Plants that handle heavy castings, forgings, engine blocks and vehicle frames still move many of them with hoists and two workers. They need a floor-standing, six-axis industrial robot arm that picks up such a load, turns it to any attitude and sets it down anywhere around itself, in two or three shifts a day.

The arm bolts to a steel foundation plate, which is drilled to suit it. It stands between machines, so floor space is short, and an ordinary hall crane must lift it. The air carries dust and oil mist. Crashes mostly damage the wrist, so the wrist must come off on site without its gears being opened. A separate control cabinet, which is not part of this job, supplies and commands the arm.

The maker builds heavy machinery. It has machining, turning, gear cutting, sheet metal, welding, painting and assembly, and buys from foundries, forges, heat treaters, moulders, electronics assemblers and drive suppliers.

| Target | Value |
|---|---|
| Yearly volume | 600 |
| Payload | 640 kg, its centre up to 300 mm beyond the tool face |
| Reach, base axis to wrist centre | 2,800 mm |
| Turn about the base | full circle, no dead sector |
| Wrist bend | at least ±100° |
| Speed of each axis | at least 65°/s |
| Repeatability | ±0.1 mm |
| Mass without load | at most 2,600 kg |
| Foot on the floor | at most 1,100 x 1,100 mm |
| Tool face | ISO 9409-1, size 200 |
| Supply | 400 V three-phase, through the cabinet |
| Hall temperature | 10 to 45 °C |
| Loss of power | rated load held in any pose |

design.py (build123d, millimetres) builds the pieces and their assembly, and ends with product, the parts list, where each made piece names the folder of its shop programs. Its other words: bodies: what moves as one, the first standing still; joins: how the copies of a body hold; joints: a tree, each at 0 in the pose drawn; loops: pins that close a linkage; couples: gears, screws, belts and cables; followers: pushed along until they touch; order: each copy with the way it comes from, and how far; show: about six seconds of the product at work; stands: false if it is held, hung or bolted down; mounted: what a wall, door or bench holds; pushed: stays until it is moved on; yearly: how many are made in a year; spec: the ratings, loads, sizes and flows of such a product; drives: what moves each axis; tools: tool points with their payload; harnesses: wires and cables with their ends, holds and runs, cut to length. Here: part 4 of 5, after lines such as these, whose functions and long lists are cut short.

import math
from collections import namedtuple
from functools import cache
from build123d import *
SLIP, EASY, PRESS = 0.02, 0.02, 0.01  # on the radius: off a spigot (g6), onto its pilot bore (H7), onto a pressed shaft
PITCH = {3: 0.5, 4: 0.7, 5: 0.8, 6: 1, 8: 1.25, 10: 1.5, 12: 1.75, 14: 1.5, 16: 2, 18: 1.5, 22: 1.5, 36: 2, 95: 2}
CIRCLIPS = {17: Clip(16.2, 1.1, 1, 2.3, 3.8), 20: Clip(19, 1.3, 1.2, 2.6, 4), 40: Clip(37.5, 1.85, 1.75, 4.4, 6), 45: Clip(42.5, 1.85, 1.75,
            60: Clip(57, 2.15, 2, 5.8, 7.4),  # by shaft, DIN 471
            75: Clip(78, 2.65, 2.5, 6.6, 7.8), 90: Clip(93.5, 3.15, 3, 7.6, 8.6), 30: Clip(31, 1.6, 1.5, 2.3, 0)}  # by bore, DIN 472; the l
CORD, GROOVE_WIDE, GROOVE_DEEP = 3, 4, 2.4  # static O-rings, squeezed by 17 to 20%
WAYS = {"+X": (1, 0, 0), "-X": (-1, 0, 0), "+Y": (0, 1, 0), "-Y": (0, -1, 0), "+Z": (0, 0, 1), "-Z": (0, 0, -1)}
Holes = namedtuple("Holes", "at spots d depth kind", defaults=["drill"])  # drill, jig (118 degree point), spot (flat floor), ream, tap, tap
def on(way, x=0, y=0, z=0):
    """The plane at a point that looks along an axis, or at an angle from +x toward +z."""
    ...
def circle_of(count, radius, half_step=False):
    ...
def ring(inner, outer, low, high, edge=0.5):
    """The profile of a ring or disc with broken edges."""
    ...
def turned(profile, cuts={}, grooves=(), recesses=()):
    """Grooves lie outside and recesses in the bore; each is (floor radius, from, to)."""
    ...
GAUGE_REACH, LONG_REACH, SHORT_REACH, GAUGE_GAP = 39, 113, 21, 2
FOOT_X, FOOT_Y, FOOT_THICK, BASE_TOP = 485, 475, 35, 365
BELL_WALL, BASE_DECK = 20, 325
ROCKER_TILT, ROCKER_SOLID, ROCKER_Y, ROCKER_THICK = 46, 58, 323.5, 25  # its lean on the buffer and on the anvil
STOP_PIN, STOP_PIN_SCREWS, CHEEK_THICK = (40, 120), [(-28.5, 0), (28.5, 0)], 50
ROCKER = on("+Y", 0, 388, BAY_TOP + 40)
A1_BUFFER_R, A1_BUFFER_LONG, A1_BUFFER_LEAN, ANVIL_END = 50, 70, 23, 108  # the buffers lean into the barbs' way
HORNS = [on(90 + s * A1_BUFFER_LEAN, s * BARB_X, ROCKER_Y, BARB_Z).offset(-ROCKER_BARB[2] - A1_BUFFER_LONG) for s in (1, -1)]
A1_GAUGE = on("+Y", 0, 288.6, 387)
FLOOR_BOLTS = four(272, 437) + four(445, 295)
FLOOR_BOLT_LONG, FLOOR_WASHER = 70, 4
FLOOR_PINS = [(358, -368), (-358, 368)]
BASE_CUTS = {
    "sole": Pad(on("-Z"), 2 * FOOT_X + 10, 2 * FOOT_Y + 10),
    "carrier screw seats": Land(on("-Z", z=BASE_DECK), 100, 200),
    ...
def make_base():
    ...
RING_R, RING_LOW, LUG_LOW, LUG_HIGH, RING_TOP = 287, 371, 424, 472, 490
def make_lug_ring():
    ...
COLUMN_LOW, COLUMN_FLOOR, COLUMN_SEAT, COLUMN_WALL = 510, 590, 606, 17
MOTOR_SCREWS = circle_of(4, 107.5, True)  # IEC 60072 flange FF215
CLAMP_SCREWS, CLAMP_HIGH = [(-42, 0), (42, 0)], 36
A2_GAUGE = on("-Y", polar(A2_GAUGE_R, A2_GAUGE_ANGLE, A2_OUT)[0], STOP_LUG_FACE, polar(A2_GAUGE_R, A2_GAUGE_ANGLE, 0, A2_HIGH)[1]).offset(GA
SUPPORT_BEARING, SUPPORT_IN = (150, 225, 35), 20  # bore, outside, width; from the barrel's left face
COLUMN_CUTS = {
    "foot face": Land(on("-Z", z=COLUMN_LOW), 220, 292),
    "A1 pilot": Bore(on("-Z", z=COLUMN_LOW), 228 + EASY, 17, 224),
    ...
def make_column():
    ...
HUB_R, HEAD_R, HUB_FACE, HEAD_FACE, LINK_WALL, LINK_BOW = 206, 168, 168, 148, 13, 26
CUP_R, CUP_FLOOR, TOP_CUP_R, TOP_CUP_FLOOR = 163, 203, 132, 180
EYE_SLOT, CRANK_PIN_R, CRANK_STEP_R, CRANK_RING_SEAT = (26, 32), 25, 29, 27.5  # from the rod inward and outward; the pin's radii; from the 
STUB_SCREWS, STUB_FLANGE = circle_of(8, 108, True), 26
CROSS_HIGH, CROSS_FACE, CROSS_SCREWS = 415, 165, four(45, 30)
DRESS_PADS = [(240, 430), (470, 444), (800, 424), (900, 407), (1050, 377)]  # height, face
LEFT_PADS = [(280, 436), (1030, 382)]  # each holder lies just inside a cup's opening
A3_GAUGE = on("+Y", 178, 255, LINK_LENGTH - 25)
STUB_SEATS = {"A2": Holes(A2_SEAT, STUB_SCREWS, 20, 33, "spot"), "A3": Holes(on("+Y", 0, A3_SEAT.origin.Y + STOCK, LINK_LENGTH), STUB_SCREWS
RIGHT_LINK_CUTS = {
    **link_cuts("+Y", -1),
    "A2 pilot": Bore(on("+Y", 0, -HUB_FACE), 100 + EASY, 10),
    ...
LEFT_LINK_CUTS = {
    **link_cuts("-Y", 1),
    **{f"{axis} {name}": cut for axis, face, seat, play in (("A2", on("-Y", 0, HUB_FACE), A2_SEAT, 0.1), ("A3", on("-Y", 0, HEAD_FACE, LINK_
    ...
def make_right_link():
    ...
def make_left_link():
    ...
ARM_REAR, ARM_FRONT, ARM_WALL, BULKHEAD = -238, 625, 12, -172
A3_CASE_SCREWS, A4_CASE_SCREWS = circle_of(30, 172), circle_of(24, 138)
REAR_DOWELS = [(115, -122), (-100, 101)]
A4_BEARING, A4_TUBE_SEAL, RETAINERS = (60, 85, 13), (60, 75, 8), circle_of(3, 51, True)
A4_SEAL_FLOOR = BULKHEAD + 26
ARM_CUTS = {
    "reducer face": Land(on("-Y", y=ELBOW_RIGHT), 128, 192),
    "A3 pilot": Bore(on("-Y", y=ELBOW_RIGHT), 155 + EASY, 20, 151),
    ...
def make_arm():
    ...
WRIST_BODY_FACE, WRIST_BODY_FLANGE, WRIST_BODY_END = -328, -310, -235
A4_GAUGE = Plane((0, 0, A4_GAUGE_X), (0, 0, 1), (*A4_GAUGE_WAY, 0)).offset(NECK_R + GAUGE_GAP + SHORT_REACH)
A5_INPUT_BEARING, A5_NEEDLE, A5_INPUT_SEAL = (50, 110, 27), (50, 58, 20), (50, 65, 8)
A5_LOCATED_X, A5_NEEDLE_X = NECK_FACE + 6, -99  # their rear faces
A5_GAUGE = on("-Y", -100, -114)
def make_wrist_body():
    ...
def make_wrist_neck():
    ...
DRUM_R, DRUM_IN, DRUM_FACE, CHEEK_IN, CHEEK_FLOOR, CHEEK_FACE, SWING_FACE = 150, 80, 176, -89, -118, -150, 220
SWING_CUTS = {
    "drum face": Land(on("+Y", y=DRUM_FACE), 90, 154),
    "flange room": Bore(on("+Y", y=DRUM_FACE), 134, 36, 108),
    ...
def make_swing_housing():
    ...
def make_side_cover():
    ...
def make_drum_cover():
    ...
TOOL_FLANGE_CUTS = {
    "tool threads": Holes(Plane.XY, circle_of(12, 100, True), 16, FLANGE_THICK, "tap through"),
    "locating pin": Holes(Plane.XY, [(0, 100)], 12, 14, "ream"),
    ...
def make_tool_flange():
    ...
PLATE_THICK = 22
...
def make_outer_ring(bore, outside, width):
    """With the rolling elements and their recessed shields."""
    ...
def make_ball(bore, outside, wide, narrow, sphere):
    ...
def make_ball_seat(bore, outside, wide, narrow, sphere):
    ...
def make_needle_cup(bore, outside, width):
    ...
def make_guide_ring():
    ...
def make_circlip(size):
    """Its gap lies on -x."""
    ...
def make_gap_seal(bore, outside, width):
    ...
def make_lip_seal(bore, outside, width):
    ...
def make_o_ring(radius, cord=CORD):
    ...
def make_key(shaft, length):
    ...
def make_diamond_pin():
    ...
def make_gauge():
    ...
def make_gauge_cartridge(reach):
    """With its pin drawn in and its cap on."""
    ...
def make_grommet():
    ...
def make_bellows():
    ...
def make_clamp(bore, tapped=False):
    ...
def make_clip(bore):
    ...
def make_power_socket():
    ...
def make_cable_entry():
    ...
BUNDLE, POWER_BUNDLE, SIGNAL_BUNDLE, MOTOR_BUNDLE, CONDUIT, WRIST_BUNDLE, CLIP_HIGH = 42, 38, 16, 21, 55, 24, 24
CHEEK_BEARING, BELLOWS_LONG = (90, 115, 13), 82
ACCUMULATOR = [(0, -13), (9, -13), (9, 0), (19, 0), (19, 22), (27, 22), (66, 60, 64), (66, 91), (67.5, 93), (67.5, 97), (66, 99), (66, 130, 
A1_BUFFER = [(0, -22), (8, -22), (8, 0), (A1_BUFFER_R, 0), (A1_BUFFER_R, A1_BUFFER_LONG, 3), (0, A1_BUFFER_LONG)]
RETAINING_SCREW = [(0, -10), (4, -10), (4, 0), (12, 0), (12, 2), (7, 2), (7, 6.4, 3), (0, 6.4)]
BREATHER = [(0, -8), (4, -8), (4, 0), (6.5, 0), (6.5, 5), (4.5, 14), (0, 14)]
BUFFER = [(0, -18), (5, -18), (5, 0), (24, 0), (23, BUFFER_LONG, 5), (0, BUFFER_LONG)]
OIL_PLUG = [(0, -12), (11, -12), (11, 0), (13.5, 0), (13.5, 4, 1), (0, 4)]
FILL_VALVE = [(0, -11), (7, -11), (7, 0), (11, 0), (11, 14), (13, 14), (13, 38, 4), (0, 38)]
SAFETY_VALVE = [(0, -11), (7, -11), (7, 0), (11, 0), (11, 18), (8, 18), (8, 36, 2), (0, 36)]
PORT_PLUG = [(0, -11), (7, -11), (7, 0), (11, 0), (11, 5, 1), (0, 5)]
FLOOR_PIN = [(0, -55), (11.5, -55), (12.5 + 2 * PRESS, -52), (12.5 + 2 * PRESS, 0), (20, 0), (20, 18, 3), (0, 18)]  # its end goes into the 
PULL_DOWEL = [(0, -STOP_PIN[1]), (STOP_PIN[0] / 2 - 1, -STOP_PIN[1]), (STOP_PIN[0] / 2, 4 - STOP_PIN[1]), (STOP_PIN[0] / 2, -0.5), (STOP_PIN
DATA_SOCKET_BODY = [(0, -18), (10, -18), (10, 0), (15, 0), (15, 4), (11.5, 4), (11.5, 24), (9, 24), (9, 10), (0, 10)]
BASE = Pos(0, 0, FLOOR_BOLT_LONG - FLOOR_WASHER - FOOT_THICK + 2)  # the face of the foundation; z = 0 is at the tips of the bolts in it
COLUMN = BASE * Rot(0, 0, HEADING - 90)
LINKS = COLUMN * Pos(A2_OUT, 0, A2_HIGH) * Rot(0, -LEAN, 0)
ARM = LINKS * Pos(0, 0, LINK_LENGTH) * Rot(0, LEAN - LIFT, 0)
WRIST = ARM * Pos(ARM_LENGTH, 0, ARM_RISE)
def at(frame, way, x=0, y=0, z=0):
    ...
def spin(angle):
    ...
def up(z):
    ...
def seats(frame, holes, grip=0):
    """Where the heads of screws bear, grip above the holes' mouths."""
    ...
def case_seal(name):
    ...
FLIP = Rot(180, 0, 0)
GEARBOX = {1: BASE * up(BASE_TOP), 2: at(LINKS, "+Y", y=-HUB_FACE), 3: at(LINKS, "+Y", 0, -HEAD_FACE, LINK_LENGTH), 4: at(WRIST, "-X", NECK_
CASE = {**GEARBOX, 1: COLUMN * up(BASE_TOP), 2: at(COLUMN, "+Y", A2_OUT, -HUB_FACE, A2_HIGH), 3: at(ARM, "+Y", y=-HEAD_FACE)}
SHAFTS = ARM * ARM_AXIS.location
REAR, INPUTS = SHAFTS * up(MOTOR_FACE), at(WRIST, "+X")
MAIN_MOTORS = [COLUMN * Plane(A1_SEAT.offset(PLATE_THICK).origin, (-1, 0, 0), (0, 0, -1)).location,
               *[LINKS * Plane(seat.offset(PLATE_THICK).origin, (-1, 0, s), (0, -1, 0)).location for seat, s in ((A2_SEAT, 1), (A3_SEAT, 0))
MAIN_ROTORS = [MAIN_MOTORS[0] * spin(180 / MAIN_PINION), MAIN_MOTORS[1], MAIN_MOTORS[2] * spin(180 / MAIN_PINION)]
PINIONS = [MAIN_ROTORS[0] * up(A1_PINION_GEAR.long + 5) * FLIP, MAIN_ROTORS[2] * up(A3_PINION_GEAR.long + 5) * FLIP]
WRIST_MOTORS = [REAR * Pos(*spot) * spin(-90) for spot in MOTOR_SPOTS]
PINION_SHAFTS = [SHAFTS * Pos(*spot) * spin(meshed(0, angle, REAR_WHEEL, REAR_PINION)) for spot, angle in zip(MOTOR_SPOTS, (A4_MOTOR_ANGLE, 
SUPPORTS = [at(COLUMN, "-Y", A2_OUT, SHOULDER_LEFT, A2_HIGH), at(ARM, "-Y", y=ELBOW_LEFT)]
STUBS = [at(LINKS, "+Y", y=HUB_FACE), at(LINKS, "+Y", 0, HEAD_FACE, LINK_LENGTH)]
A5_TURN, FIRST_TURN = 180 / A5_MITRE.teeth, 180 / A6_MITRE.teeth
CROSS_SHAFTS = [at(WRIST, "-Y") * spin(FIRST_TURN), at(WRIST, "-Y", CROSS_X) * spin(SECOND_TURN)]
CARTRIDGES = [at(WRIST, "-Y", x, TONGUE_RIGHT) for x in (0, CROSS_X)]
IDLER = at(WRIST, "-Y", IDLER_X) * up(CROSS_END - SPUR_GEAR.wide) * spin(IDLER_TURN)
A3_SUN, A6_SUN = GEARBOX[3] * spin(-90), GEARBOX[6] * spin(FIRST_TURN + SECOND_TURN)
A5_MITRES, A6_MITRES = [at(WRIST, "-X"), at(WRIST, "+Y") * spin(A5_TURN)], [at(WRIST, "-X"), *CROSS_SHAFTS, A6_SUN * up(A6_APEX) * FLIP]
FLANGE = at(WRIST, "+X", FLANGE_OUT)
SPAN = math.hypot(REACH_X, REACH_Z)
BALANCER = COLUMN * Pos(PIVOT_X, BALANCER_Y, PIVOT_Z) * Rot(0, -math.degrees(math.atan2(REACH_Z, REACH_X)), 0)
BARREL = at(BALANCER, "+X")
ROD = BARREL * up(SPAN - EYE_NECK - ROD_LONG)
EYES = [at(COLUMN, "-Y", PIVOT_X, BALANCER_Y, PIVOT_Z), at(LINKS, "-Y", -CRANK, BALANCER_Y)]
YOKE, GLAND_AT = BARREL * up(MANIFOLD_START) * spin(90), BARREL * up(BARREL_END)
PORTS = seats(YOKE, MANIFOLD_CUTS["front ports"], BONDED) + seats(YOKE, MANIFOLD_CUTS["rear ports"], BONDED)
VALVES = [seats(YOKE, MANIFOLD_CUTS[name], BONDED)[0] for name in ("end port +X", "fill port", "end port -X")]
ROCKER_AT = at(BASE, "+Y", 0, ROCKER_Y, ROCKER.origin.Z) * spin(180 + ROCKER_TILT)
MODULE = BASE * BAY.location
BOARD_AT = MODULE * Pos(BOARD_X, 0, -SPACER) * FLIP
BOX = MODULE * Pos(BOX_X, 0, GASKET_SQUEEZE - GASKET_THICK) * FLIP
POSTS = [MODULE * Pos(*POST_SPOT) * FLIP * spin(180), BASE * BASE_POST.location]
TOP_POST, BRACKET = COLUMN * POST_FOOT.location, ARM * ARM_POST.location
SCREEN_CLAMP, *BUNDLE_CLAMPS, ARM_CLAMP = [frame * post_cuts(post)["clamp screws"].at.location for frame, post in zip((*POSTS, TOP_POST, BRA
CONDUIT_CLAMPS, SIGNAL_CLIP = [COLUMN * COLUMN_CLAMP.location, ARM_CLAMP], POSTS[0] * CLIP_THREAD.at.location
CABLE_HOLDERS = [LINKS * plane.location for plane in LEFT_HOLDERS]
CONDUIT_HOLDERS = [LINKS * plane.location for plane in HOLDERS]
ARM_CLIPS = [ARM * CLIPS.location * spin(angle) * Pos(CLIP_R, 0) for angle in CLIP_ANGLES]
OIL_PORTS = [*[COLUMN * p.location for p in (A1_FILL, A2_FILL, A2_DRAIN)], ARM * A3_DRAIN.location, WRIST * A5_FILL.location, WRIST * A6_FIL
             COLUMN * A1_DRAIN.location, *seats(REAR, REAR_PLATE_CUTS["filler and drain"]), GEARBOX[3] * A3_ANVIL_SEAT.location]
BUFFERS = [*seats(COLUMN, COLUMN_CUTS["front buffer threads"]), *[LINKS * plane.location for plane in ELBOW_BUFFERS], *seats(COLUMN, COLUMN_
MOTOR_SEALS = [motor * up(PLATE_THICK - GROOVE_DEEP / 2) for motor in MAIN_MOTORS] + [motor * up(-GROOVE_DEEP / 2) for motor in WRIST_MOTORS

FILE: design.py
DOWELS, DOWEL_LINE = seats(ARM, ARM_CUTS["rear dowels"], -12), (Vector(REAR_DOWELS[1]) - Vector(REAR_DOWELS[0])).get_angle(Vector(1, 0))
CROSS_BEARINGS = [shaft * up(z) for shaft in CROSS_SHAFTS for z in (-A6_SHOULDER, CROSS_COLLAR[1])]
LONG_KEYS = [SHAFTS * up(MOTOR_KEY[1]), *[shaft * up(z) for shaft in PINION_SHAFTS for _, z, _ in PINION_SHAFT.keys]]
SHORT_KEYS = [shaft * up(CROSS_SHAFT.keys[0][1]) for shaft in CROSS_SHAFTS]
RETAINING_SCREWS = seats(COLUMN, COLUMN_CUTS["retaining screws"]) + seats(ARM, ARM_CUTS["retaining screws"]) + seats(ARM, ARM_CUTS["tube retaining screws"]) + seats(BASE, BASE_CUTS["stop pin screws"])
RETAINING_SCREWS += [seat for stub in STUBS for seat in seats(stub, STUB_SHAFT_CUTS["retaining screws"])]

GAUGES = {1: BASE * A1_GAUGE.location, 2: COLUMN * A2_GAUGE.location, 3: LINKS * A3_GAUGE.location, 4: INPUTS * A4_GAUGE.location, 5: WRIST * A5_GAUGE.location}
A1_BUFFERS = [BASE * horn.location for horn in HORNS]


def each(places, piece):
    return [place * piece for place in places]


if __name__ == "__main__":
    assembly = Compound(children=[
        BASE * make_base(),  # Base-1
        COLUMN * make_lug_ring(),  # Lug ring-1
        COLUMN * make_column(),  # Column-1
        LINKS * make_right_link(),  # Right link-1
        LINKS * make_left_link(),  # Left link-1
        ARM * make_arm(),  # Arm-1
        at(WRIST, "+X") * make_wrist_body(),  # Wrist body-1
        WRIST * make_wrist_neck(),  # Wrist neck-1
        WRIST * make_swing_housing(),  # Swing housing-1
        at(WRIST, "-Y", y=CHEEK_FACE) * make_side_cover(),  # Side cover-1
        at(WRIST, "+Y", y=DRUM_FACE) * make_drum_cover(),  # Drum cover-1
        FLANGE * make_tool_flange(),  # Tool flange-1
        *each(MAIN_MOTORS, make_motor_plate()),  # Motor plate
        *each(STUBS, make_stub_shaft()),  # Stub shaft
        BASE * up(BASE_TOP - REDUCERS[1].spigot[1]) * make_cable_sleeve(),  # Cable sleeve-1
        ROCKER_AT * up(-ROCKER_THICK / 2) * make_trailing_stop(),  # Trailing stop-1
        PINIONS[0] * make_a1_pinion(),  # A1 pinion-1
        PINIONS[1] * make_a3_pinion(),  # A3 pinion-1
        A3_SUN * up(A3_WHEEL_END) * FLIP * make_a3_wheel(),  # A3 wheel-1
        REAR * make_rear_plate(),  # Rear plate-1
        *each(PINION_SHAFTS, make_pinion_shaft()),  # Pinion shaft
        *each([PINION_SHAFTS[0] * up(PINION_END) * FLIP, PINION_SHAFTS[1] * up(PINION_END - WRIST_PINION.long)], make_wrist_pinion()),  # Wrist pinion
        SHAFTS * up(A4_WHEEL_X) * make_a4_wheel(),  # A4 wheel-1
        SHAFTS * up(A5_WHEEL_X) * FLIP * make_a5_wheel(),  # A5 wheel-1
        SHAFTS * make_a4_drive_tube(),  # A4 drive tube-1
        SHAFTS * make_a5_drive_tube(),  # A5 drive tube-1
        SHAFTS * make_a6_drive_shaft(),  # A6 drive shaft-1
        INPUTS * make_a5_input_shaft(),  # A5 input shaft-1
        INPUTS * make_a6_input_shaft(),  # A6 input shaft-1
        *each(CARTRIDGES, make_bearing_cartridge()),  # Bearing cartridge
        *each(CROSS_SHAFTS, make_cross_shaft()),  # Cross shaft
        *each([shaft * up(CROSS_END) * FLIP for shaft in CROSS_SHAFTS], make_spur_gear()),  # Spur gear
        IDLER * make_idler_gear(),  # Idler gear-1
        WRIST * SWING_CUTS["idler stud"].at.location * make_idler_stud(),  # Idler stud-1
        at(BALANCER, "-Y") * make_cylinder_eye(),  # Cylinder eye-1
        BARREL * make_cylinder_barrel(),  # Cylinder barrel-1
        YOKE * make_manifold(),  # Manifold-1
        GLAND_AT * make_gland(),  # Gland-1
        GLAND_AT * make_gland_nut(),  # Gland nut-1
        ROD * up(-PISTON_LONG) * make_piston(),  # Piston-1
        ROD * make_piston_rod(),  # Piston rod-1
        at(BALANCER, "-Y", SPAN, ROD_EYE_WIDE / 2) * make_rod_eye(),  # Rod eye-1
        EYES[0] * make_pivot_pin(),  # Pivot pin-1
        EYES[0] * make_pivot_cap(),  # Pivot cap-1
        EYES[1] * make_crank_pin(),  # Crank pin-1
        at(LINKS, "+Y", z=CROSS_HIGH) * make_cross_tube(),  # Cross tube-1
        *each([at(LINKS, way, z=CROSS_HIGH) * up(DUCT_HALF) for way in ("-Y", "+Y")], make_cross_flange()),  # Cross flange
        *each([at(LINKS, way, z=CROSS_HIGH) * up(CROSS_FACE - DUCT_SHIM) for way in ("-Y", "+Y")], make_cross_shim()),  # Cross shim
        MODULE * make_connector_plate(),  # Connector plate-1
        BOX * make_board_box(),  # Board box-1
        MODULE * Pos(BOX_X, 0) * FLIP * make_board_box_gasket(),  # Board box gasket-1
        POSTS[0] * make_screen_post(),  # Screen post-1
        POSTS[1] * make_clamp_post(),  # Clamp post-1
        TOP_POST * make_column_post(),  # Column post-1
        BRACKET * make_conduit_bracket(),  # Conduit bracket-1
        BOARD_AT * make_resolver_board(),  # Resolver board-1
        CASE[1] * make_reducer_case(1),  # A1 reducer case-1
        GEARBOX[1] * make_reducer_carrier(1),  # A1 reducer carrier-1
        CASE[1] * make_reducer_input(1),  # A1 reducer input-1
        CASE[2] * make_reducer_case(2),  # A2 reducer case-1
        GEARBOX[2] * make_reducer_carrier(2),  # A2 reducer carrier-1
        GEARBOX[2] * spin(-135) * make_reducer_input(2),  # A2 reducer input-1
        CASE[3] * make_reducer_case(3),  # A3 reducer case-1
        GEARBOX[3] * make_reducer_carrier(3),  # A3 reducer carrier-1
        A3_SUN * make_reducer_input(3),  # A3 reducer input-1
        CASE[4] * make_reducer_case(4),  # A4 reducer case-1
        GEARBOX[4] * make_reducer_carrier(4),  # A4 reducer carrier-1
        GEARBOX[4] * make_reducer_input(4),  # A4 reducer input-1
        CASE[5] * make_reducer_case(5),  # A5 reducer case-1
        GEARBOX[5] * make_reducer_carrier(5),  # A5 reducer carrier-1
        GEARBOX[5] * spin(A5_TURN) * make_reducer_input(5),  # A5 reducer input-1
        CASE[6] * make_reducer_case(6),  # A6 reducer case-1
        GEARBOX[6] * make_reducer_carrier(6),  # A6 reducer carrier-1
        A6_SUN * make_reducer_input(6),  # A6 reducer input-1
        *each(MAIN_MOTORS, make_motor_stator(MAIN_MOTOR)),  # Main motor stator
        *each(MAIN_ROTORS, make_motor_rotor(MAIN_MOTOR)),  # Main motor rotor
        *each(MAIN_MOTORS, make_motor_brake(MAIN_MOTOR)),  # Main motor brake
        *each(MAIN_MOTORS, make_motor_resolver(MAIN_MOTOR)),  # Main motor resolver
        *each(WRIST_MOTORS, make_motor_stator(WRIST_MOTOR)),  # Wrist motor stator
        *each([shaft * up(MOTOR_FACE) for shaft in (*PINION_SHAFTS, SHAFTS)], make_motor_rotor(WRIST_MOTOR)),  # Wrist motor rotor
        *each(WRIST_MOTORS, make_motor_brake(WRIST_MOTOR)),  # Wrist motor brake
        *each(WRIST_MOTORS, make_motor_resolver(WRIST_MOTOR)),  # Wrist motor resolver
        *each(A5_MITRES, make_mitre_gear(A5_MITRE)),  # A5 bevel gear
        *each(A6_MITRES, make_mitre_gear(A6_MITRE)),  # A6 bevel gear
        *each([gear * up(z) for gear in A5_MITRES for z in (A5_MITRE.back, A5_MITRE.front - SHIM)], turned(ring(20.05, 25, 0, SHIM, 0.1))),  # A5 shim
        *each([gear * up(z) for gear in A6_MITRES for z in (A6_MITRE.back, A6_MITRE.front - SHIM)], turned(ring(10.05, 14, 0, SHIM, 0.1))),  # A6 shim
        *each([*[gear * up(A5_MITRE.front - SHIM) * FLIP for gear in A5_MITRES], SHAFTS * up(A5_WHEEL_X)], make_circlip(40)),  # A5 circlip
        *each([gear * up(A6_MITRE.front - SHIM) * FLIP for gear in A6_MITRES], make_circlip(20)),  # A6 circlip
        SHAFTS * up(A4_CLIP_X) * make_circlip(60),  # A4 circlip-1
        *each([INPUTS * up(A5_CLIP_X), INPUTS * up(A5_LOCATED_X) * FLIP], make_circlip(50)),  # A5 input circlip
        INPUTS * up(A6_LOCATED_X) * FLIP * make_circlip(17),  # A6 input circlip-1
        INPUTS * up(A6_LOCATED_X) * FLIP * make_circlip(30),  # A6 bore circlip-1
        STUBS[1] * up(A3_INPUT_SEAT + A3_INPUT_BEARING[2]) * make_circlip(45),  # A3 input circlip-1
        at(BALANCER, "-Y") * up(EYE_HALF) * make_circlip(90),  # Pivot circlip-1
        EYES[1] * up(CRANK_BEARING[3] / 2) * make_circlip(75),  # Crank circlip-1
        *each([support * up(SUPPORT_IN) for support in SUPPORTS], make_inner_ring(*SUPPORT_BEARING)),  # Support bearing inner
        *each([support * up(SUPPORT_IN) for support in SUPPORTS], make_outer_ring(*SUPPORT_BEARING)),  # Support bearing outer
        EYES[0] * make_ball(*PIVOT_BEARING),  # Pivot bearing inner-1
        EYES[0] * make_ball_seat(*PIVOT_BEARING),  # Pivot bearing outer-1
        EYES[1] * make_ball(*CRANK_BEARING),  # Crank bearing inner-1
        EYES[1] * make_ball_seat(*CRANK_BEARING),  # Crank bearing outer-1
        STUBS[1] * up(A3_INPUT_SEAT) * make_inner_ring(*A3_INPUT_BEARING),  # A3 input bearing inner-1
        STUBS[1] * up(A3_INPUT_SEAT) * make_outer_ring(*A3_INPUT_BEARING),  # A3 input bearing outer-1
        SHAFTS * up(BULKHEAD) * make_inner_ring(*A4_BEARING),  # A4 tube bearing inner-1
        SHAFTS * up(BULKHEAD) * make_outer_ring(*A4_BEARING),  # A4 tube bearing outer-1
        SHAFTS * up(A5_TUBE_X) * make_inner_ring(*A5_BEARING),  # A5 tube bearing inner-1
        SHAFTS * up(A5_TUBE_X) * make_outer_ring(*A5_BEARING),  # A5 tube bearing outer-1
        INPUTS * up(A5_LOCATED_X) * make_inner_ring(*A5_INPUT_BEARING),  # A5 input bearing inner-1
        INPUTS * up(A5_LOCATED_X) * make_outer_ring(*A5_INPUT_BEARING),  # A5 input bearing outer-1
        INPUTS * up(A6_LOCATED_X) * make_inner_ring(*A6_INPUT_BEARING),  # A6 input bearing inner-1
        INPUTS * up(A6_LOCATED_X) * make_outer_ring(*A6_INPUT_BEARING),  # A6 input bearing outer-1
        at(WRIST, "+Y", y=CHEEK_FLOOR) * make_inner_ring(*CHEEK_BEARING),  # Cheek bearing inner-1
        at(WRIST, "+Y", y=CHEEK_FLOOR) * make_outer_ring(*CHEEK_BEARING),  # Cheek bearing outer-1
        *each(CROSS_BEARINGS, make_inner_ring(*CROSS_BEARING)),  # Cross shaft bearing inner
        *each(CROSS_BEARINGS, make_outer_ring(*CROSS_BEARING)),  # Cross shaft bearing outer
        INPUTS * up(A5_NEEDLE_X) * make_needle_cup(*A5_NEEDLE),  # A5 needle bearing-1
        INPUTS * up(A5_INPUT_END - 1) * FLIP * make_needle_cup(*A6_NEEDLE),  # A6 needle bearing-1
        IDLER * make_needle_cup(*IDLER_NEEDLE),  # Idler needle bearing-1
        BASE * up(RING_LOW + 2) * make_lip_seal(390, 430, 18),  # A1 seal-1
        BASE * up(COLUMN_SEAT) * FLIP * make_lip_seal(90, 110, 12),  # Sleeve seal-1
        *each([motor * up(5) for motor in MAIN_MOTORS], make_lip_seal(50, 72, 10)),  # Input seal
        *each(SUPPORTS, make_lip_seal(180, 210, 15)),  # Support seal
        at(WRIST, "-X", -237) * make_lip_seal(210, 230, 12),  # A4 seal-1
        INPUTS * up(A5_NEEDLE_X - A5_INPUT_SEAL[2]) * make_lip_seal(*A5_INPUT_SEAL),  # A5 input seal-1
        INPUTS * up(A6_SEAL_X) * make_lip_seal(*A6_INPUT_SEAL),  # A6 input seal-1
        SHAFTS * up(A4_SEAL_FLOOR) * FLIP * make_lip_seal(*A4_TUBE_SEAL),  # Tube seal-1
        at(WRIST, "-Y", y=CHEEK_IN - 1) * make_lip_seal(90, 110, 12),  # Cheek seal-1
        GLAND_AT * up(ROD_SEAL_GROOVE[2]) * FLIP * make_lip_seal(50, 60, 8),  # Rod seal-1
        GLAND_AT * up(WIPER_GROOVE[1]) * make_gap_seal(50, 58, 5),  # Rod wiper-1
        *each([GLAND_AT * up(low + 0.1) for _, low, _ in GUIDE_GROOVES], make_guide_ring()),  # Guide ring
        ROD * up(-PISTON_LONG) * turned(ring(PISTON_GROOVE[0], BARREL_BORE + 0.6, PISTON_GROOVE[1] + 0.6, PISTON_GROOVE[2] - 0.6, 1.2)),  # Piston seal-1
        GLAND_AT * up(sum(GLAND_GROOVE[1:]) / 2) * make_o_ring(GLAND_R - 1.25, 3.5),  # Gland O-ring-1
        YOKE * up(MANIFOLD_SEALS[0][1]) * make_o_ring(MANIFOLD_SEALS[0][0] + 1),  # Rear manifold O-ring-1
        YOKE * up(MANIFOLD_SEALS[1][1]) * make_o_ring(MANIFOLD_SEALS[1][0] + 1),  # Front manifold O-ring-1
        *each(PORTS, turned(ring(9.35, 13, -BONDED, 0, 0.2))),  # Accumulator bonded seal
        *each(VALVES, turned(ring(7.35, 11, -BONDED, 0, 0.2))),  # Valve bonded seal
        case_seal("A1 lower"),  # A1 lower O-ring-1
        case_seal("A1 upper"),  # A1 upper O-ring-1
        case_seal("A2"),  # A2 O-ring-1
        case_seal("A3"),  # A3 O-ring-1
        case_seal("A5"),  # A5 O-ring-1
        case_seal("A6"),  # A6 O-ring-1
        *each(MOTOR_SEALS, make_o_ring(MOTOR_SEAL_R)),  # Motor O-ring
        *each([stub * up(STUB_FLANGE - GROOVE_DEEP / 2) for stub in STUBS], make_o_ring(STUB_SEAL_R)),  # Stub O-ring
        *each(PINIONS, turned(ring(0, CAP_R + 4 * PRESS, 1, CAP_DEEP, 0.3))),  # Sealing disc
        SHAFTS * up(A4_WHEEL_X) * make_gap_seal(*A4_GAP_SEAL),  # A4 gap seal-1
        SHAFTS * up(A5_TUBE_X) * make_gap_seal(*A5_GAP_SEAL),  # A5 gap seal-1
        *each(seats(ARM, ARM_CUTS["bulkhead plugs"]), socket_head(ring(0, 7, -10, 0), 7, 5)),  # Bulkhead plug
        EYES[1] * turned(ring(CRANK_PIN_R + 0.05, CRANK_STEP_R - 0.05, -CRANK_RING_SEAT, -CRANK_HALF, 0.3)),  # Distance ring-1
        SHAFTS * up(A4_TUBE.keys[0][1]) * make_key(60, 28),  # A4 key-1
        SHAFTS * up(A5_TUBE.keys[0][1]) * make_key(40, 22),  # A5 key-1
        *each(LONG_KEYS, make_key(20, 32)),  # Long key
        *each(SHORT_KEYS, make_key(20, 14)),  # Short key
        *each(PORTS[1:], turned(ACCUMULATOR)),  # Accumulator
        PORTS[0] * spin(-90) * make_gauge(),  # Pressure gauge-1
        VALVES[0] * turned(SAFETY_VALVE),  # Safety valve-1
        VALVES[1] * turned(FILL_VALVE),  # Fill valve-1
        VALVES[2] * socket_head(PORT_PLUG, 6, 6),  # Port plug-1
        seats(BARREL, BARREL_CUTS["breather"])[0] * turned(BREATHER),  # Breather-1
        GLAND_AT * up(NUT_END + 2) * make_bellows(),  # Rod bellows-1
        *each([GAUGES[1], GAUGES[5]], make_gauge_cartridge(GAUGE_REACH)),  # Gauge cartridge
        *each([GAUGES[2], GAUGES[3]], make_gauge_cartridge(LONG_REACH)),  # Long gauge cartridge
        GAUGES[4] * make_gauge_cartridge(SHORT_REACH),  # Short gauge cartridge-1
        *each(A1_BUFFERS, turned(A1_BUFFER)),  # A1 buffer
        *each(BUFFERS, turned(BUFFER)),  # Buffer
        *each(OIL_PORTS, socket_head(OIL_PLUG, 10, 7)),  # Oil plug
        *each(BUNDLE_CLAMPS, make_clamp(BUNDLE)),  # Cable clamp
        *each(CONDUIT_CLAMPS, make_clamp(CONDUIT)),  # Conduit clamp
        *each(CONDUIT_HOLDERS, make_clamp(CONDUIT, True)),  # Conduit holder
        *each(ARM_CLIPS, make_clip(WRIST_BUNDLE)),  # Cable clip
        *each(CABLE_HOLDERS, make_clamp(MOTOR_BUNDLE, True)),  # Cable holder
        SCREEN_CLAMP * make_clamp(POWER_BUNDLE),  # Screen clamp-1
        SIGNAL_CLIP * make_clip(SIGNAL_BUNDLE),  # Signal clip-1
        *each([at(LINKS, way, z=CROSS_HIGH) * up(CROSS_FACE) for way in ("-Y", "+Y")], make_grommet()),  # Grommet
        MODULE * Pos(*MOTOR_SOCKETS[0], PANEL_THICK) * make_power_socket(),  # Motor socket-1
        MODULE * Pos(*MOTOR_SOCKETS[1], PANEL_THICK) * make_power_socket(),  # Wrist socket-1
        BOX * ENTRY.location * make_cable_entry(),  # Cable entry-1
        MODULE * Pos(*DATA_SOCKET, PANEL_THICK) * turned(DATA_SOCKET_BODY),  # Data socket-1
        MODULE * Pos(*DATA_SOCKET, -4) * plate(circle_of(6, 14), 4, holes=[([(0, 0)], 20)]),  # Data socket nut-1
        *each([BOARD_AT * Pos(*spot) for spot in BOARD_SCREWS], turned([(0, -SPACER - 5), (1.5, -SPACER - 5), (1.5, -SPACER), (2.75, -SPACER), (2.75, 0), (1.5, 0), (1.5, -7), (0, -7)])),  # Board spacer
        *each([BOARD_AT * Pos(*spot, BOARD_THICK) for spot in BOARD_SCREWS], make_screw(3, 6)),  # Board screw
        *each(seats(MODULE, PANEL_CUTS["socket screws"], 5), make_screw(4, 10)),  # Socket screw
        *each([BOX * Pos(*spot, BOX_RIM) for spot in BOX_SCREWS], make_screw(4, 12)),  # Box screw
        *each(seats(BOX, BOX_CUTS["entry screws"], ENTRY_THICK), make_screw(4, 25)),  # Entry screw
        *each(seats(MODULE, PANEL_CUTS["post and earth screws"])[:2], make_screw(8, 20)),  # Module screw
        *each(seats(MODULE, PANEL_CUTS["post and earth screws"])[2:], make_screw(8, 20)),  # Earth screw
        *each([*seats(POSTS[0], post_cuts(SCREEN_POST)["foot screws"]), *[MODULE * Pos(*spot) * FLIP for spot in EARTHS]], make_nut()),  # Nut
        *each(seats(BASE, BASE_CUTS["bay screws"], PANEL_THICK), make_screw(6, 12)),  # Connector plate screw
        *each([BASE * Pos(*spot, FOOT_THICK - 2 + FLOOR_WASHER) for spot in FLOOR_BOLTS], make_floor_bolt()),  # Floor bolt
        *each([BASE * Pos(*spot, FOOT_THICK - 2) for spot in FLOOR_BOLTS], turned(ring(12.5, 22, 0, FLOOR_WASHER, 0.2))),  # Floor washer

        *each([BASE * Pos(*spot, FOOT_THICK - 2) for spot in FLOOR_PINS], turned(FLOOR_PIN)),  # Floor pin
        BASE * ROCKER.location * turned(PULL_DOWEL),  # Stop pin-1
        *each(seats(GEARBOX[1], carrier_holes(1), BASE_TOP - BASE_DECK), make_screw(16, 65)),  # A1 carrier screw
        *each(seats(COLUMN, COLUMN_CUTS["lug screws"], COLUMN_LOW - LUG_LOW), make_screw(16, 110)),  # Lug screw
        *each(seats(CASE[2], case_holes(2)), make_screw(12, 50)),  # A2 case screw
        *each(seats(GEARBOX[2], carrier_holes(2), CUP_FLOOR - HUB_FACE), make_screw(16, 65)),  # A2 carrier screw
        *each(seats(CASE[3], case_holes(3)), make_screw(12, 50)),  # A3 case screw
        *each(seats(GEARBOX[3], carrier_holes(3), TOP_CUP_FLOOR - HEAD_FACE), make_screw(12, 55)),  # A3 carrier screw
        *each([at(WRIST, "+X", WRIST_BODY_FLANGE) * Pos(*spot) for spot in A4_CASE_SCREWS], make_screw(10, 60)),  # A4 case screw
        *each(seats(GEARBOX[4], carrier_holes(4)), make_screw(12, 150)),  # A4 carrier screw
        *each(seats(WRIST, SWING_CUTS["A5 case screws"], 20), make_screw(10, 40)),  # A5 case screw
        *each(seats(GEARBOX[5], carrier_holes(5)), make_screw(12, 100)),  # A5 carrier screw
        *each(seats(CASE[6], case_holes(6)), make_screw(8, 35)),  # A6 case screw
        *each(seats(FLANGE, TOOL_FLANGE_CUTS["screws"]), make_screw(8, 40)),  # Flange screw
        *each(seats(LINKS, STUB_SEATS["A2"], -STUB_SEATS["A2"].depth), make_screw(12, 150)),  # A2 stub screw
        *each(seats(LINKS, STUB_SEATS["A3"], -STUB_SEATS["A3"].depth), make_screw(12, 60)),  # A3 stub screw
        *each([motor * Pos(*spot, -MAIN_MOTOR.flange) * FLIP for motor in MAIN_MOTORS for spot in MOTOR_SCREWS], make_screw(12, 60)),  # Main motor screw
        *each(seats(REAR, REAR_PLATE_CUTS["motor screws"], WRIST_MOTOR.flange), make_screw(10, 35)),  # Wrist motor screw
        *each(seats(ARM, ARM_CUTS["rear screws"], PLATE_THICK), make_screw(10, 40)),  # Rear plate screw
        DOWELS[0] * turned(ring(0, 4, 0, 20)),  # Dowel-1
        *each([DOWELS[1] * spin(DOWEL_LINE), *seats(FLANGE, TOOL_FLANGE_CUTS["dowel"], -12)], make_diamond_pin()),  # Diamond pin
        *each([seat for cartridge in CARTRIDGES for seat in seats(cartridge, CARTRIDGE_CUTS["screws"])], make_screw(6, 45)),  # Cartridge screw
        *each(seats(WRIST, SWING_CUTS["side cover screws"], 8), make_screw(8, 20)),  # Side cover screw
        *each(seats(WRIST, SWING_CUTS["drum cover screws"], 8), make_screw(6, 20)),  # Drum cover screw
        *each(RETAINING_SCREWS, socket_head(RETAINING_SCREW, 5, 3)),  # Retaining screw
        seats(EYES[0], PIVOT_PIN_CUTS["screw"])[0] * make_screw(16, 160),  # Pivot screw-1
        *each(seats(EYES[0], PIVOT_CAP_CUTS["screws"]), make_screw(8, 55)),  # Pivot cap screw
        *each(seats(EYES[1], CRANK_PIN_CUTS["screws"]), make_screw(8, 20)),  # Crank pin screw
        *each([seat for cuts in (RIGHT_LINK_CUTS, LEFT_LINK_CUTS) for seat in seats(LINKS, cuts["cross member screws"], DUCT_SHIM + DUCT_FLANGE_THICK)], make_screw(8, 20)),  # Cross member screw
        *each([seat for post in (TOP_POST, BRACKET, POSTS[1]) for seat in seats(post, post_cuts(CLAMP_POST)["foot screws"])], make_screw(8, 20)),  # Post screw
        *each([clamp * Pos(*spot, 30) for clamp in (*BUNDLE_CLAMPS, *CONDUIT_CLAMPS, SCREEN_CLAMP) for spot in CLAMP_SCREWS], make_screw(8, 45)),  # Clamp screw
        *each([seat for cuts, pads in ((RIGHT_LINK_CUTS, DRESS_PADS[::4]), (LEFT_LINK_CUTS, LEFT_PADS)) for z, _ in pads for seat in seats(LINKS, cuts[f"holder screws {z}"])], make_screw(8, 55)),  # Holder screw
    ])


# ---------------------------------------------------------------- the product
def point(frame, x=0, y=0, z=0):
    return [round(v, 4) for v in (frame * Pos(x, y, z)).position]


def way(frame, x=0, y=0, z=0):
    return [round(v, 8) for v in ((frame * Pos(x, y, z)).position - frame.position).normalized()]


def some(piece, last, first=1):
    return [f"{piece}-{k}" for k in range(first, last + 1)]


def motor(size, k, parts=("stator", "brake", "resolver")):
    return [f"{size} motor {part}-{k}" for part in parts]


def whole_motor(size, k):
    return motor(size, k) + [f"{size} motor rotor-{k}"]


def reducer(axis, rests_on="case"):
    return [f"A{axis} reducer {part}-1" for part in sorted(("case", "carrier", "input"), key=lambda part: part != rests_on)]


def bearing(name, k=1):
    return [f"{name} bearing inner-{k}", f"{name} bearing outer-{k}"]


def mitre(axis, k):
    """A mitre gear and what holds it, from the shoulder outward."""
    return [f"A{axis} shim-{2 * k - 1}", f"A{axis} bevel gear-{k}", f"A{axis} shim-{2 * k}", f"A{axis} circlip-{k}"]


def thread(d, start, end, male=True, pitch=None):
    return {"male": male, "d": d, "pitch": pitch or PITCH[d], "from": [0, 0, start], "to": [0, 0, end]}


def tapped(holes):
    return [{"male": False, "d": holes.d, "pitch": PITCH[holes.d], "from": point(seat), "to": point(seat, z=-holes.depth)} for seat in seats(Location(), holes)]


def put(copies, frame=None, toward="+Z", travel=100):
    step = {"put": [copies] if isinstance(copies, str) else copies}
    return step if frame is None else {**step, "from": way(frame, *WAYS[toward]), "travel": travel}


def led(copies, frame, *moves):
    """A step of several straight moves, from the piece's place outward."""
    return {**put(copies), "path": [[a - b for a, b in zip(point(frame, *move), point(frame))] for move in moves]}


def group(name, *steps):
    return {"group": name, "steps": list(steps)}


def hinge(name, parent, child, frame, toward="+Z", **more):
    return {"name": name, "type": "hinge", "on": parent, "moves": child, "at": point(frame), "axis": way(frame, *WAYS[toward]), **more}


def geared(follows, drive, ratio, *between, **more):
    return {"follows": follows, "drive": drive, "ratio": ratio, "between": list(between), **more}


ORANGE, BLACK, DARK = "#f0601a paint", "#141414 paint", "#3c3e40 paint"
IRON, CAST_LIGHT, LIGHT = "ductile iron", "aluminium A356", "aluminium 6061-T6"
MILD, WELDABLE, CARBON, ALLOY, GEAR_STEEL = "mild steel S235", "structural steel S355", "steel C45", "alloy steel 42CrMo4", "case-hardening steel 16MnCr5"
MADE = [
    (IRON, BLACK, ["Base"]),
    (IRON, ORANGE, ["Lug ring", "Column", "Right link", "Left link", "Arm", "Wrist body", "Wrist neck", "Swing housing"]),
    (CAST_LIGHT, ORANGE, ["Side cover", "Drum cover"]),
    (CAST_LIGHT, "aluminium", ["Board box"]),
    (LIGHT, ORANGE, ["Motor plate", "Rear plate"]),
    ("wear steel 450 HB", DARK, ["Trailing stop"]),
    (CARBON, DARK, ["Gland", "Gland nut", "Rod eye", "Pivot cap"]),
    (CARBON, "steel", ["Stub shaft", "Cable sleeve", "Bearing cartridge", "A6 drive shaft"]),
    (ALLOY, "blackened steel", ["Tool flange", "Crank pin"]),
    (ALLOY, "steel", ["A4 drive tube", "A5 drive tube", "Pinion shaft", "Cross shaft", "Pivot pin"]),
    (GEAR_STEEL, "steel", ["A1 pinion", "A3 pinion", "A3 wheel", "Wrist pinion", "A4 wheel", "A5 wheel", "Spur gear", "Idler gear", "Idler stud", "A5 input shaft", "A6 input shaft"]),
    (ALLOY, "chrome", ["Piston rod"]),
    ("cast iron", "steel", ["Piston"]),
    (WELDABLE, DARK, ["Cylinder eye", "Cylinder barrel", "Manifold"]),
    (MILD, DARK, ["Cross tube", "Cross flange", "Connector plate", "Screen post", "Clamp post", "Column post", "Conduit bracket"]),
    ("stainless steel 304", "steel", ["Cross shim"]),
    ("rubber NBR", "black rubber", ["Board box gasket"]),
    ("FR4", "green plastic", ["Resolver board"]),
]
PLANNED_THREADS = {"Piston": tapped(PISTON_CUTS["rod thread"]), "Rod eye": tapped(ROD_EYE_CUTS["rod thread"]), "Piston rod": [thread(ROD_THREAD, -ROD_STUD, -ROD_RELIEF), thread(ROD_THREAD, ROD_LONG + ROD_STUD, ROD_LONG + ROD_RELIEF)],
                   "Cylinder barrel": [thread(NUT_THREAD, BARREL_END, BARREL_RELIEF[2])], "Gland nut": [thread(NUT_THREAD, NUT_START, NUT_RELIEF[1], False)]}
REDUCER_DATA = {1: ("hollow", 9000, 52, 105, 13), 2: ("solid", 13000, 75, 128, 4), 3: ("solid", 9500, 36, 67, 3), 4: ("sealed, grease-packed hollow", 3500, 13, 20, 2), 5: ("flat", 3600, 12, 13, 2), 6: ("flat", 2000, 6, 9, 0.5)}  # N m at 15 rpm; kg of case, carrier, input
SLOW = 3 ** 0.3  # for the same life, a reducer bears this much more at a third of its speed, which is an axis' mean over its cycle
MOTOR_DATA = {"Main": ("AC servo motor 190 frame 400 V, 70 N m and 40 A at standstill, 10 kW at 3000 rpm, 4000 rpm at most, with 24 V holding brake 140 N m and resolver", (28, 16, 8, 2)),
              "Wrist": ("AC servo motor 140 frame 400 V, 22 N m and 12.5 A at standstill, 4.5 kW at 3000 rpm, 4000 rpm at most, sealed hollow shaft, with 24 V holding brake 45 N m and resolver", (10, 5, 2.7, 0.8))}
BEARING_DATA = {"Pivot": ("maintenance-free spherical plain bearing GE60 UK-2RS, 60 x 90 x 44", 1000), "Crank": ("maintenance-free spherical plain bearing GE50 UK-2RS, 50 x 75 x 35", 550),
                "A3 input": ("ball bearing 6309, 45 x 100 x 25", 830), "A4 tube": ("ball bearing 61912, 60 x 85 x 13", 200), "A5 tube": ("ball bearing 61908, 40 x 62 x 12", 120),
                "A5 input": ("ball bearing 6310-2Z, 50 x 110 x 27", 1080), "A6 input": ("ball bearing 61903-2Z, 17 x 30 x 7", 17),
                "Cheek": ("ball bearing 61818, 90 x 115 x 13", 280), "Cross shaft": ("ball bearing 61904-2RS C3, 20 x 37 x 9", 38), "Support": ("ball bearing 6030 C3, 150 x 225 x 35", 4200)}
CIRCLIP_SIZES = {"A3 input": 45, "A4": 60, "A5": 40, "A5 input": 50, "A6": 20, "A6 input": 17, "Pivot": 90, "Crank": 75}
# Oil rooms: A1, A2, A3, and in the wrist the rear gears, A5, and A6 with the spur gears. The faces of the rear plate, both wrist covers,
# the first cartridge and the A5 carrier get flange sealant, round each screw too; oil and sealant are not drawn
SEALS = {"A1": "390 x 430 x 18", "Sleeve": "90 x 110 x 12", "Input": "50 x 72 x 10", "Support": "180 x 210 x 15", "A4": "210 x 230 x 12", "Tube": "60 x 75 x 8", "A5 input": "50 x 65 x 8", "A6 input": "17 x 30 x 7", "Cheek": "90 x 110 x 12"}
# Screws of M8 and over are class 10.9 or better. They and the piston rod go in with thread lock, which also seals the through threads of the wrist motors and the board's box; it is not drawn
PAINTED_SCREWS = {"Lug": "16x110", "A2 case": "12x50", "A2 carrier": "16x65", "A3 case": "12x50", "A3 carrier": "12x55", "A4 case": "10x60", "A6 case": "8x35", "Side cover": "8x20", "Drum cover": "6x20", "Holder": "8x55"}
BLACK_SCREWS = {"A1 carrier": "16x65", "A4 carrier": "12x150", "A5 case": "10x40", "A5 carrier": "12x100", "Flange": "8x40", "A2 stub": "12x150", "A3 stub": "12x60", "Wrist motor": "10x35", "Rear plate": "10x40", "Cartridge": "6x45", "Pivot": "16x160"}
PLATED_SCREWS = {"Board": "3x6", "Socket": "4x10", "Box": "4x12", "Entry": "4x25", "Module": "8x20", "Earth": "8x20", "Connector plate": "6x12", "Main motor": "12x60", "Pivot cap": "8x55", "Crank pin": "8x20", "Cross member": "8x20", "Post": "8x20", "Clamp": "8x45"}
PIECES = {
    **{name: {"folder": name.lower().replace(" ", "_"), "material": material, "finish": finish, **({"threads": PLANNED_THREADS[name]} if name in PLANNED_THREADS else {})} for material, finish, names in MADE for name in names},
    **{f"A{axis} reducer {part}": {"bought": f"{kind} cycloidal reducer with main bearings, {torque} N m at 15 rpm and {round(torque * SLOW, -2):.0f} at 5 rpm, ratio {REDUCERS[axis].ratio}", "material": "steel", "finish": ORANGE if part != "input" else "steel", "grams": kg * 1000,
                                   **({"threads": tapped(carrier_holes(axis)) + tapped(A3_ANVIL_WAY["plug"]) * (axis == 3)} if part == "carrier" and carrier_holes(axis).kind == "tap" else {})}
       for axis, (kind, torque, *masses) in REDUCER_DATA.items() for part, kg in zip(("case", "carrier", "input"), masses)},
    **{f"{size} motor {part}": {"bought": name, "material": "steel", "finish": "steel" if part == "rotor" else DARK, "grams": kg * 1000} for size, (name, masses) in MOTOR_DATA.items() for part, kg in zip(("stator", "rotor", "brake", "resolver"), masses)},
    **{f"{place} bearing {part}": {"bought": name, "material": "steel", "finish": "steel", "grams": grams * share} for place, (name, grams) in BEARING_DATA.items() for part, share in (("inner", 0.35), ("outer", 0.65))},
    **{f"{place} seal": {"bought": f"radial shaft seal {size}, double lip, FKM", "material": "rubber FKM", "finish": "black rubber"} for place, size in SEALS.items()},
    **{f"{place} screw": {"bought": f"ISO4762 M{size}", "finish": finish} for screws, finish in ((PAINTED_SCREWS, ORANGE), (BLACK_SCREWS, "blackened steel"), (PLATED_SCREWS, "zinc steel")) for place, size in screws.items()},
    **{f"{name} key": {"bought": f"parallel key DIN 6885 A {size}", "material": "steel", "finish": "steel"} for name, size in (("A4", "12 x 6 x 28"), ("A5", "12 x 6 x 22"), ("Long", "6 x 6 x 32"), ("Short", "6 x 6 x 14"))},
    **{f"A{axis} bevel gear": {"bought": f"mitre bevel gear, module {gear.module}, {gear.teeth} teeth, case-hardened and lapped, splined bore {gear.bore} x {gear.fine}", "material": "steel", "finish": "steel"} for axis, gear in ((5, A5_MITRE), (6, A6_MITRE))},
    **{f"{place} O-ring": {"bought": f"ORING {2 * radius - CORD:g}x{CORD}", "material": "rubber FKM"} for place, radius in [("Motor", MOTOR_SEAL_R), ("Stub", STUB_SEAL_R), *[(f"{end} manifold", r + 1) for end, (r, _) in zip(("Rear", "Front"), MANIFOLD_SEALS)], *[(name, r - 1) for name, (_, r, _) in CASE_SEALS.items()]]},
    **{f"{place} gap seal": {"bought": "radial shaft seal G {} x {} x {}".format(*size), "material": "rubber NBR", "finish": "black rubber"} for place, size in (("A4", A4_GAP_SEAL), ("A5", A5_GAP_SEAL))},
    **{f"{place} circlip": {"bought": f"circlip DIN {471 + (CIRCLIPS[size].groove > size)} {size} x {CIRCLIPS[size].thick}", "material": "spring steel", "finish": "blackened steel", "flexible": True} for place, size in CIRCLIP_SIZES.items()},
    **{f"{place} shim": {"bought": f"set of shim washers DIN 988 {size}, 1 thick", "material": "steel", "finish": "steel"} for place, size in (("A5", "40 x 50"), ("A6", "20 x 28"))},
    **{f"{place} bonded seal": {"bought": f"bonded seal {size}, steel with an NBR lip, 500 bar", "material": "steel", "finish": "zinc steel"} for place, size in (("Accumulator", "18.7 x 26 x 1.5"), ("Valve", "14.7 x 22 x 1.5"))},
    **{name: {"bought": f"mastering gauge cartridge M10, reach {reach}, with cap", "material": "steel", "finish": ORANGE, "threads": [thread(10, 0, -8)]}
       for name, reach in (("Gauge cartridge", GAUGE_REACH), ("Long gauge cartridge", LONG_REACH), ("Short gauge cartridge", SHORT_REACH))},
    # This ring turns against the A6 input circlip, in one plane with it, and clears its lugs by 1.3.
    "A6 bore circlip": {"bought": "lugless snap ring for bores SB 30 x 1.5", "material": "spring steel", "finish": "blackened steel", "flexible": True},
    "Sealing disc": {"bought": "sealing disc DIN 470, 40 mm", "material": "steel", "finish": "steel"},
    "Bulkhead plug": {"bought": "taper screw plug DIN 906 M14 x 1.5", "material": "steel", "finish": "steel", "threads": [thread(14, 0, -10)]},
    "Distance ring": {"bought": "distance ring 50 x 58 x 10, ground", "material": "steel", "finish": "steel"},
    "Retaining screw": {"bought": "button head screw M8 x 12 with captive washer 24 x 2", "material": "steel", "finish": "blackened steel", "threads": [thread(8, 0, -10)]},
    **{f"{place} needle bearing": {"bought": f"drawn cup needle bearing HK{size[0]}{size[2]}", "material": "steel", "finish": "steel", "grams": grams} for place, size, grams in (("A5", A5_NEEDLE, 70), ("A6", A6_NEEDLE, 24), ("Idler", IDLER_NEEDLE, 27))},
    "Rod seal": {"bought": "hydraulic rod lip seal 50 x 60 x 8 with back-up ring, 500 bar", "material": "TPU", "finish": "blue plastic"},
    "Rod wiper": {"bought": "rod wiper 50 x 58 x 5", "material": "rubber NBR", "finish": "black rubber"},
    "Guide ring": {"bought": "split rod guide ring 50 x 9.5 x 1.55, bronze-filled PTFE", "material": "PTFE", "finish": "brown plastic", "flexible": True},
    "Piston seal": {"bought": "hydraulic piston seal 80 x 70 x 8 with back-up ring, 500 bar", "material": "rubber NBR", "finish": "black rubber"},
    "Gland O-ring": {"bought": "ORING 76x3.5", "material": "rubber NBR"},
    "Accumulator": {"bought": f"nitrogen diaphragm accumulator 0.99 l, {RATED_BAR} bar, M18 x 1.5", "material": "steel", "finish": DARK, "grams": 4800, "threads": [thread(18, 0, -13)]},
    "Pressure gauge": {"bought": "pressure gauge 600 bar, 50 mm, M18 x 1.5", "material": "steel", "finish": DARK, "grams": 200, "threads": [thread(18, 0, -13)]},
    "Safety valve": {"bought": f"relief valve {RATED_BAR} bar, leak-free and reseating, M14 x 1.5", "material": "steel", "finish": "zinc steel", "grams": 90, "threads": [thread(14, 0, -11)]},
    "Fill valve": {"bought": "hydraulic fill coupling 630 bar with cap, M14 x 1.5", "material": "steel", "finish": "#f2c200 plastic", "grams": 70, "threads": [thread(14, 0, -11)]},
    "Port plug": {"bought": "hydraulic screw plug 630 bar, M14 x 1.5", "material": "steel", "finish": DARK, "threads": [thread(14, 0, -11)]},
    "Breather": {"bought": "sintered bronze breather filter M8", "material": "bronze", "finish": DARK, "threads": [thread(8, 0, -8)]},  # the bore behind the piston is greased
    "Rod bellows": {"bought": "rod bellows 50 / 72 x 82 with band clamp", "material": "rubber NBR", "finish": "black rubber"},  # its nose slides on the rod, where a longer one would stretch with it
    # The controller brakes each axis ahead of its stop. The buffers take what is left of an overrun, and are changed after a crash.
    "Buffer": {"bought": "polyurethane stop buffer 48 x 45 with M10 stud", "material": "TPU", "finish": "white plastic", "grams": 130, "threads": [thread(10, 0, -18)]},
    "A1 buffer": {"bought": f"steel-faced polyurethane stop buffer {2 * A1_BUFFER_R} x {A1_BUFFER_LONG} with M16 stud", "material": "TPU", "finish": "black rubber", "grams": 1200, "threads": [thread(16, 0, -22)]},
    "Oil plug": {"bought": "magnetic screw plug DIN 908 M22 x 1.5 with seal", "material": "steel", "finish": ORANGE, "threads": [thread(22, 0, -12)]},
    "Cable clamp": {"bought": f"two-part cable clamp {BUNDLE} mm", "material": "PA6", "finish": "black plastic"},
    "Conduit clamp": {"bought": f"two-part conduit clamp {CONDUIT} mm", "material": "PA6", "finish": "black plastic"},
    "Conduit holder": {"bought": f"hinged conduit clamp {CONDUIT} mm, tapped M8", "material": "aluminium", "finish": "black paint", "threads": tapped(Holes(on("-Z"), CLAMP_SCREWS, 8, 30))},
    "Cable clip": {"bought": f"hinged cable clip {WRIST_BUNDLE} mm with M8 stud", "material": "steel", "finish": "black paint", "grams": 40, "threads": [thread(8, 0, -10)]},
    "Signal clip": {"bought": f"hinged cable clip {SIGNAL_BUNDLE} mm with M8 stud", "material": "steel", "finish": "black paint", "grams": 30, "threads": [thread(8, 0, -10)]},
    "Cable holder": {"bought": f"hinged cable clamp {MOTOR_BUNDLE} mm, tapped M8", "material": "aluminium", "finish": "black paint", "threads": tapped(Holes(on("-Z"), CLAMP_SCREWS, 8, 30))},
    "Screen clamp": {"bought": f"two-part EMC screen clamp {POWER_BUNDLE} mm, tinned", "material": "aluminium", "finish": "aluminium"},
    "Grommet": {"bought": "rubber edge grommet 52 x 72 x 85", "material": "rubber NBR", "finish": "black rubber"},
    # The main motors' peaks are 69 A at most, and the wrist motors' 27 A.
    "Motor socket": {"bought": "heavy-duty bulkhead socket 24B with six two-pole modules for 6 to 16 mm2, 1000 V 70 A", "material": "aluminium", "finish": "grey paint", "grams": 550},
    "Wrist socket": {"bought": "heavy-duty bulkhead socket 24B with three four-pole motor modules and three brake modules, 690 V 40 A", "material": "aluminium", "finish": "grey paint", "grams": 450},
    "Cable entry": {"bought": "split cable entry frame 24B with gasket and six clamping grommets, IP65", "material": "PA6", "finish": "black plastic"},
    "Data socket": {"bought": "M23 panel socket, 12 pins", "material": "brass", "finish": "nickel", "grams": 60, "threads": [thread(20, 0, -18, pitch=1.5)]},
    "Data socket nut": {"bought": "lock nut M20 x 1.5", "material": "brass", "finish": "nickel", "threads": [thread(20, 0, 4, False, 1.5)]},
    "Board spacer": {"bought": "spacer M3 x 12, male and female", "material": "brass", "finish": "nickel", "threads": [thread(3, -SPACER, -SPACER - 5), thread(3, 0, -7, False)]},
    "Nut": {"bought": "ISO4032 M8"},
    "Dowel": {"bought": "ISO2338 8x20"},
    "Stop pin": {"bought": "hardened pull dowel ISO 8735 {} m6 x {}".format(*STOP_PIN), "material": "steel", "finish": "steel"},
    "Diamond pin": {"bought": "diamond locating pin 8 x 22.5, hardened and ground", "material": "steel", "finish": "steel"},
    "Floor bolt": {"bought": "ISO4017 M24x70", "finish": "zinc steel"},
    "Floor washer": {"bought": "hardened washer 25 x 44 x 4", "material": "steel", "finish": "zinc steel"},
    "Floor pin": {"bought": "headed locating pin 25 x 55, ground", "material": "steel", "finish": "zinc steel"},
}

BODIES = {
    "base": ["Base-1"],
    "trailing stop": ["Trailing stop-1"],
    "column": ["Column-1", "Lug ring-1", "A1 reducer case-1", "A1 seal-1", "Sleeve seal-1", *some("Lug screw", 18), *motor("Main", 1), "Motor plate-1", "Input seal-1", *some("Main motor screw", 4),
               "A2 reducer case-1", *some("A2 case screw", 36), "Support bearing outer-1", "Support seal-1", "Pivot pin-1", "Pivot cap-1", *some("Pivot cap screw", 3), "Pivot screw-1", "Pivot bearing inner-1", *some("Buffer", 2), *some("Oil plug", 3),
               "Column post-1", *some("Post screw", 2), "Cable clamp-2", "Conduit clamp-1", *some("Clamp screw", 6, 3), *some("Retaining screw", 4), "Long gauge cartridge-1",
               "Oil plug-8", *some("Buffer", 6, 5), "A1 lower O-ring-1", "A1 upper O-ring-1", "A2 O-ring-1", "Motor O-ring-1"],
    "A1 centre gear": ["A1 reducer input-1"],
    "A1 rotor": ["Main motor rotor-1", "A1 pinion-1", "Sealing disc-1"],
    "links": ["Right link-1", "Left link-1", "A2 reducer carrier-1", "A3 reducer carrier-1", *some("A2 carrier screw", 24), *some("A3 carrier screw", 24), *some("Stub shaft", 2), *some("A2 stub screw", 8), *some("A3 stub screw", 6), *some("Support bearing inner", 2),
              *motor("Main", 2), *motor("Main", 3), *some("Motor plate", 3, 2), *some("Input seal", 3, 2), *some("Main motor screw", 12, 5), "Cross tube-1", *some("Cross flange", 2), *some("Cross shim", 2), *some("Cross member screw", 8),
              "Crank pin-1", *some("Crank pin screw", 4), "Crank bearing inner-1", "Distance ring-1", *some("Buffer", 4, 3), *some("Conduit holder", 2), *some("Cable holder", 2), *some("Holder screw", 8), *some("Grommet", 2),
              *some("Stub O-ring", 2), *some("Retaining screw", 25, 14), *some("Motor O-ring", 3, 2), "A3 input bearing outer-1", "Long gauge cartridge-2", "Oil plug-11"],
    "A2 rotor": ["Main motor rotor-2", "A2 reducer input-1"],
    "A3 input": ["A3 reducer input-1", "A3 wheel-1", "A3 input bearing inner-1", "A3 input circlip-1"],
    "A3 rotor": ["Main motor rotor-3", "A3 pinion-1", "Sealing disc-2"],
    "cylinder": ["Cylinder eye-1", "Cylinder barrel-1", "Breather-1", "Manifold-1", "Rear manifold O-ring-1", "Front manifold O-ring-1", "Gland-1", "Gland nut-1", "Gland O-ring-1", "Rod seal-1", "Rod wiper-1", *some("Guide ring", 2), "Rod bellows-1",
                 *some("Accumulator", 3), "Pressure gauge-1", *some("Accumulator bonded seal", 4), "Safety valve-1", "Fill valve-1", "Port plug-1", *some("Valve bonded seal", 3), "Pivot bearing outer-1", "Pivot circlip-1"],
    "rod": ["Piston rod-1", "Piston-1", "Piston seal-1", "Rod eye-1", "Crank bearing outer-1", "Crank circlip-1"],
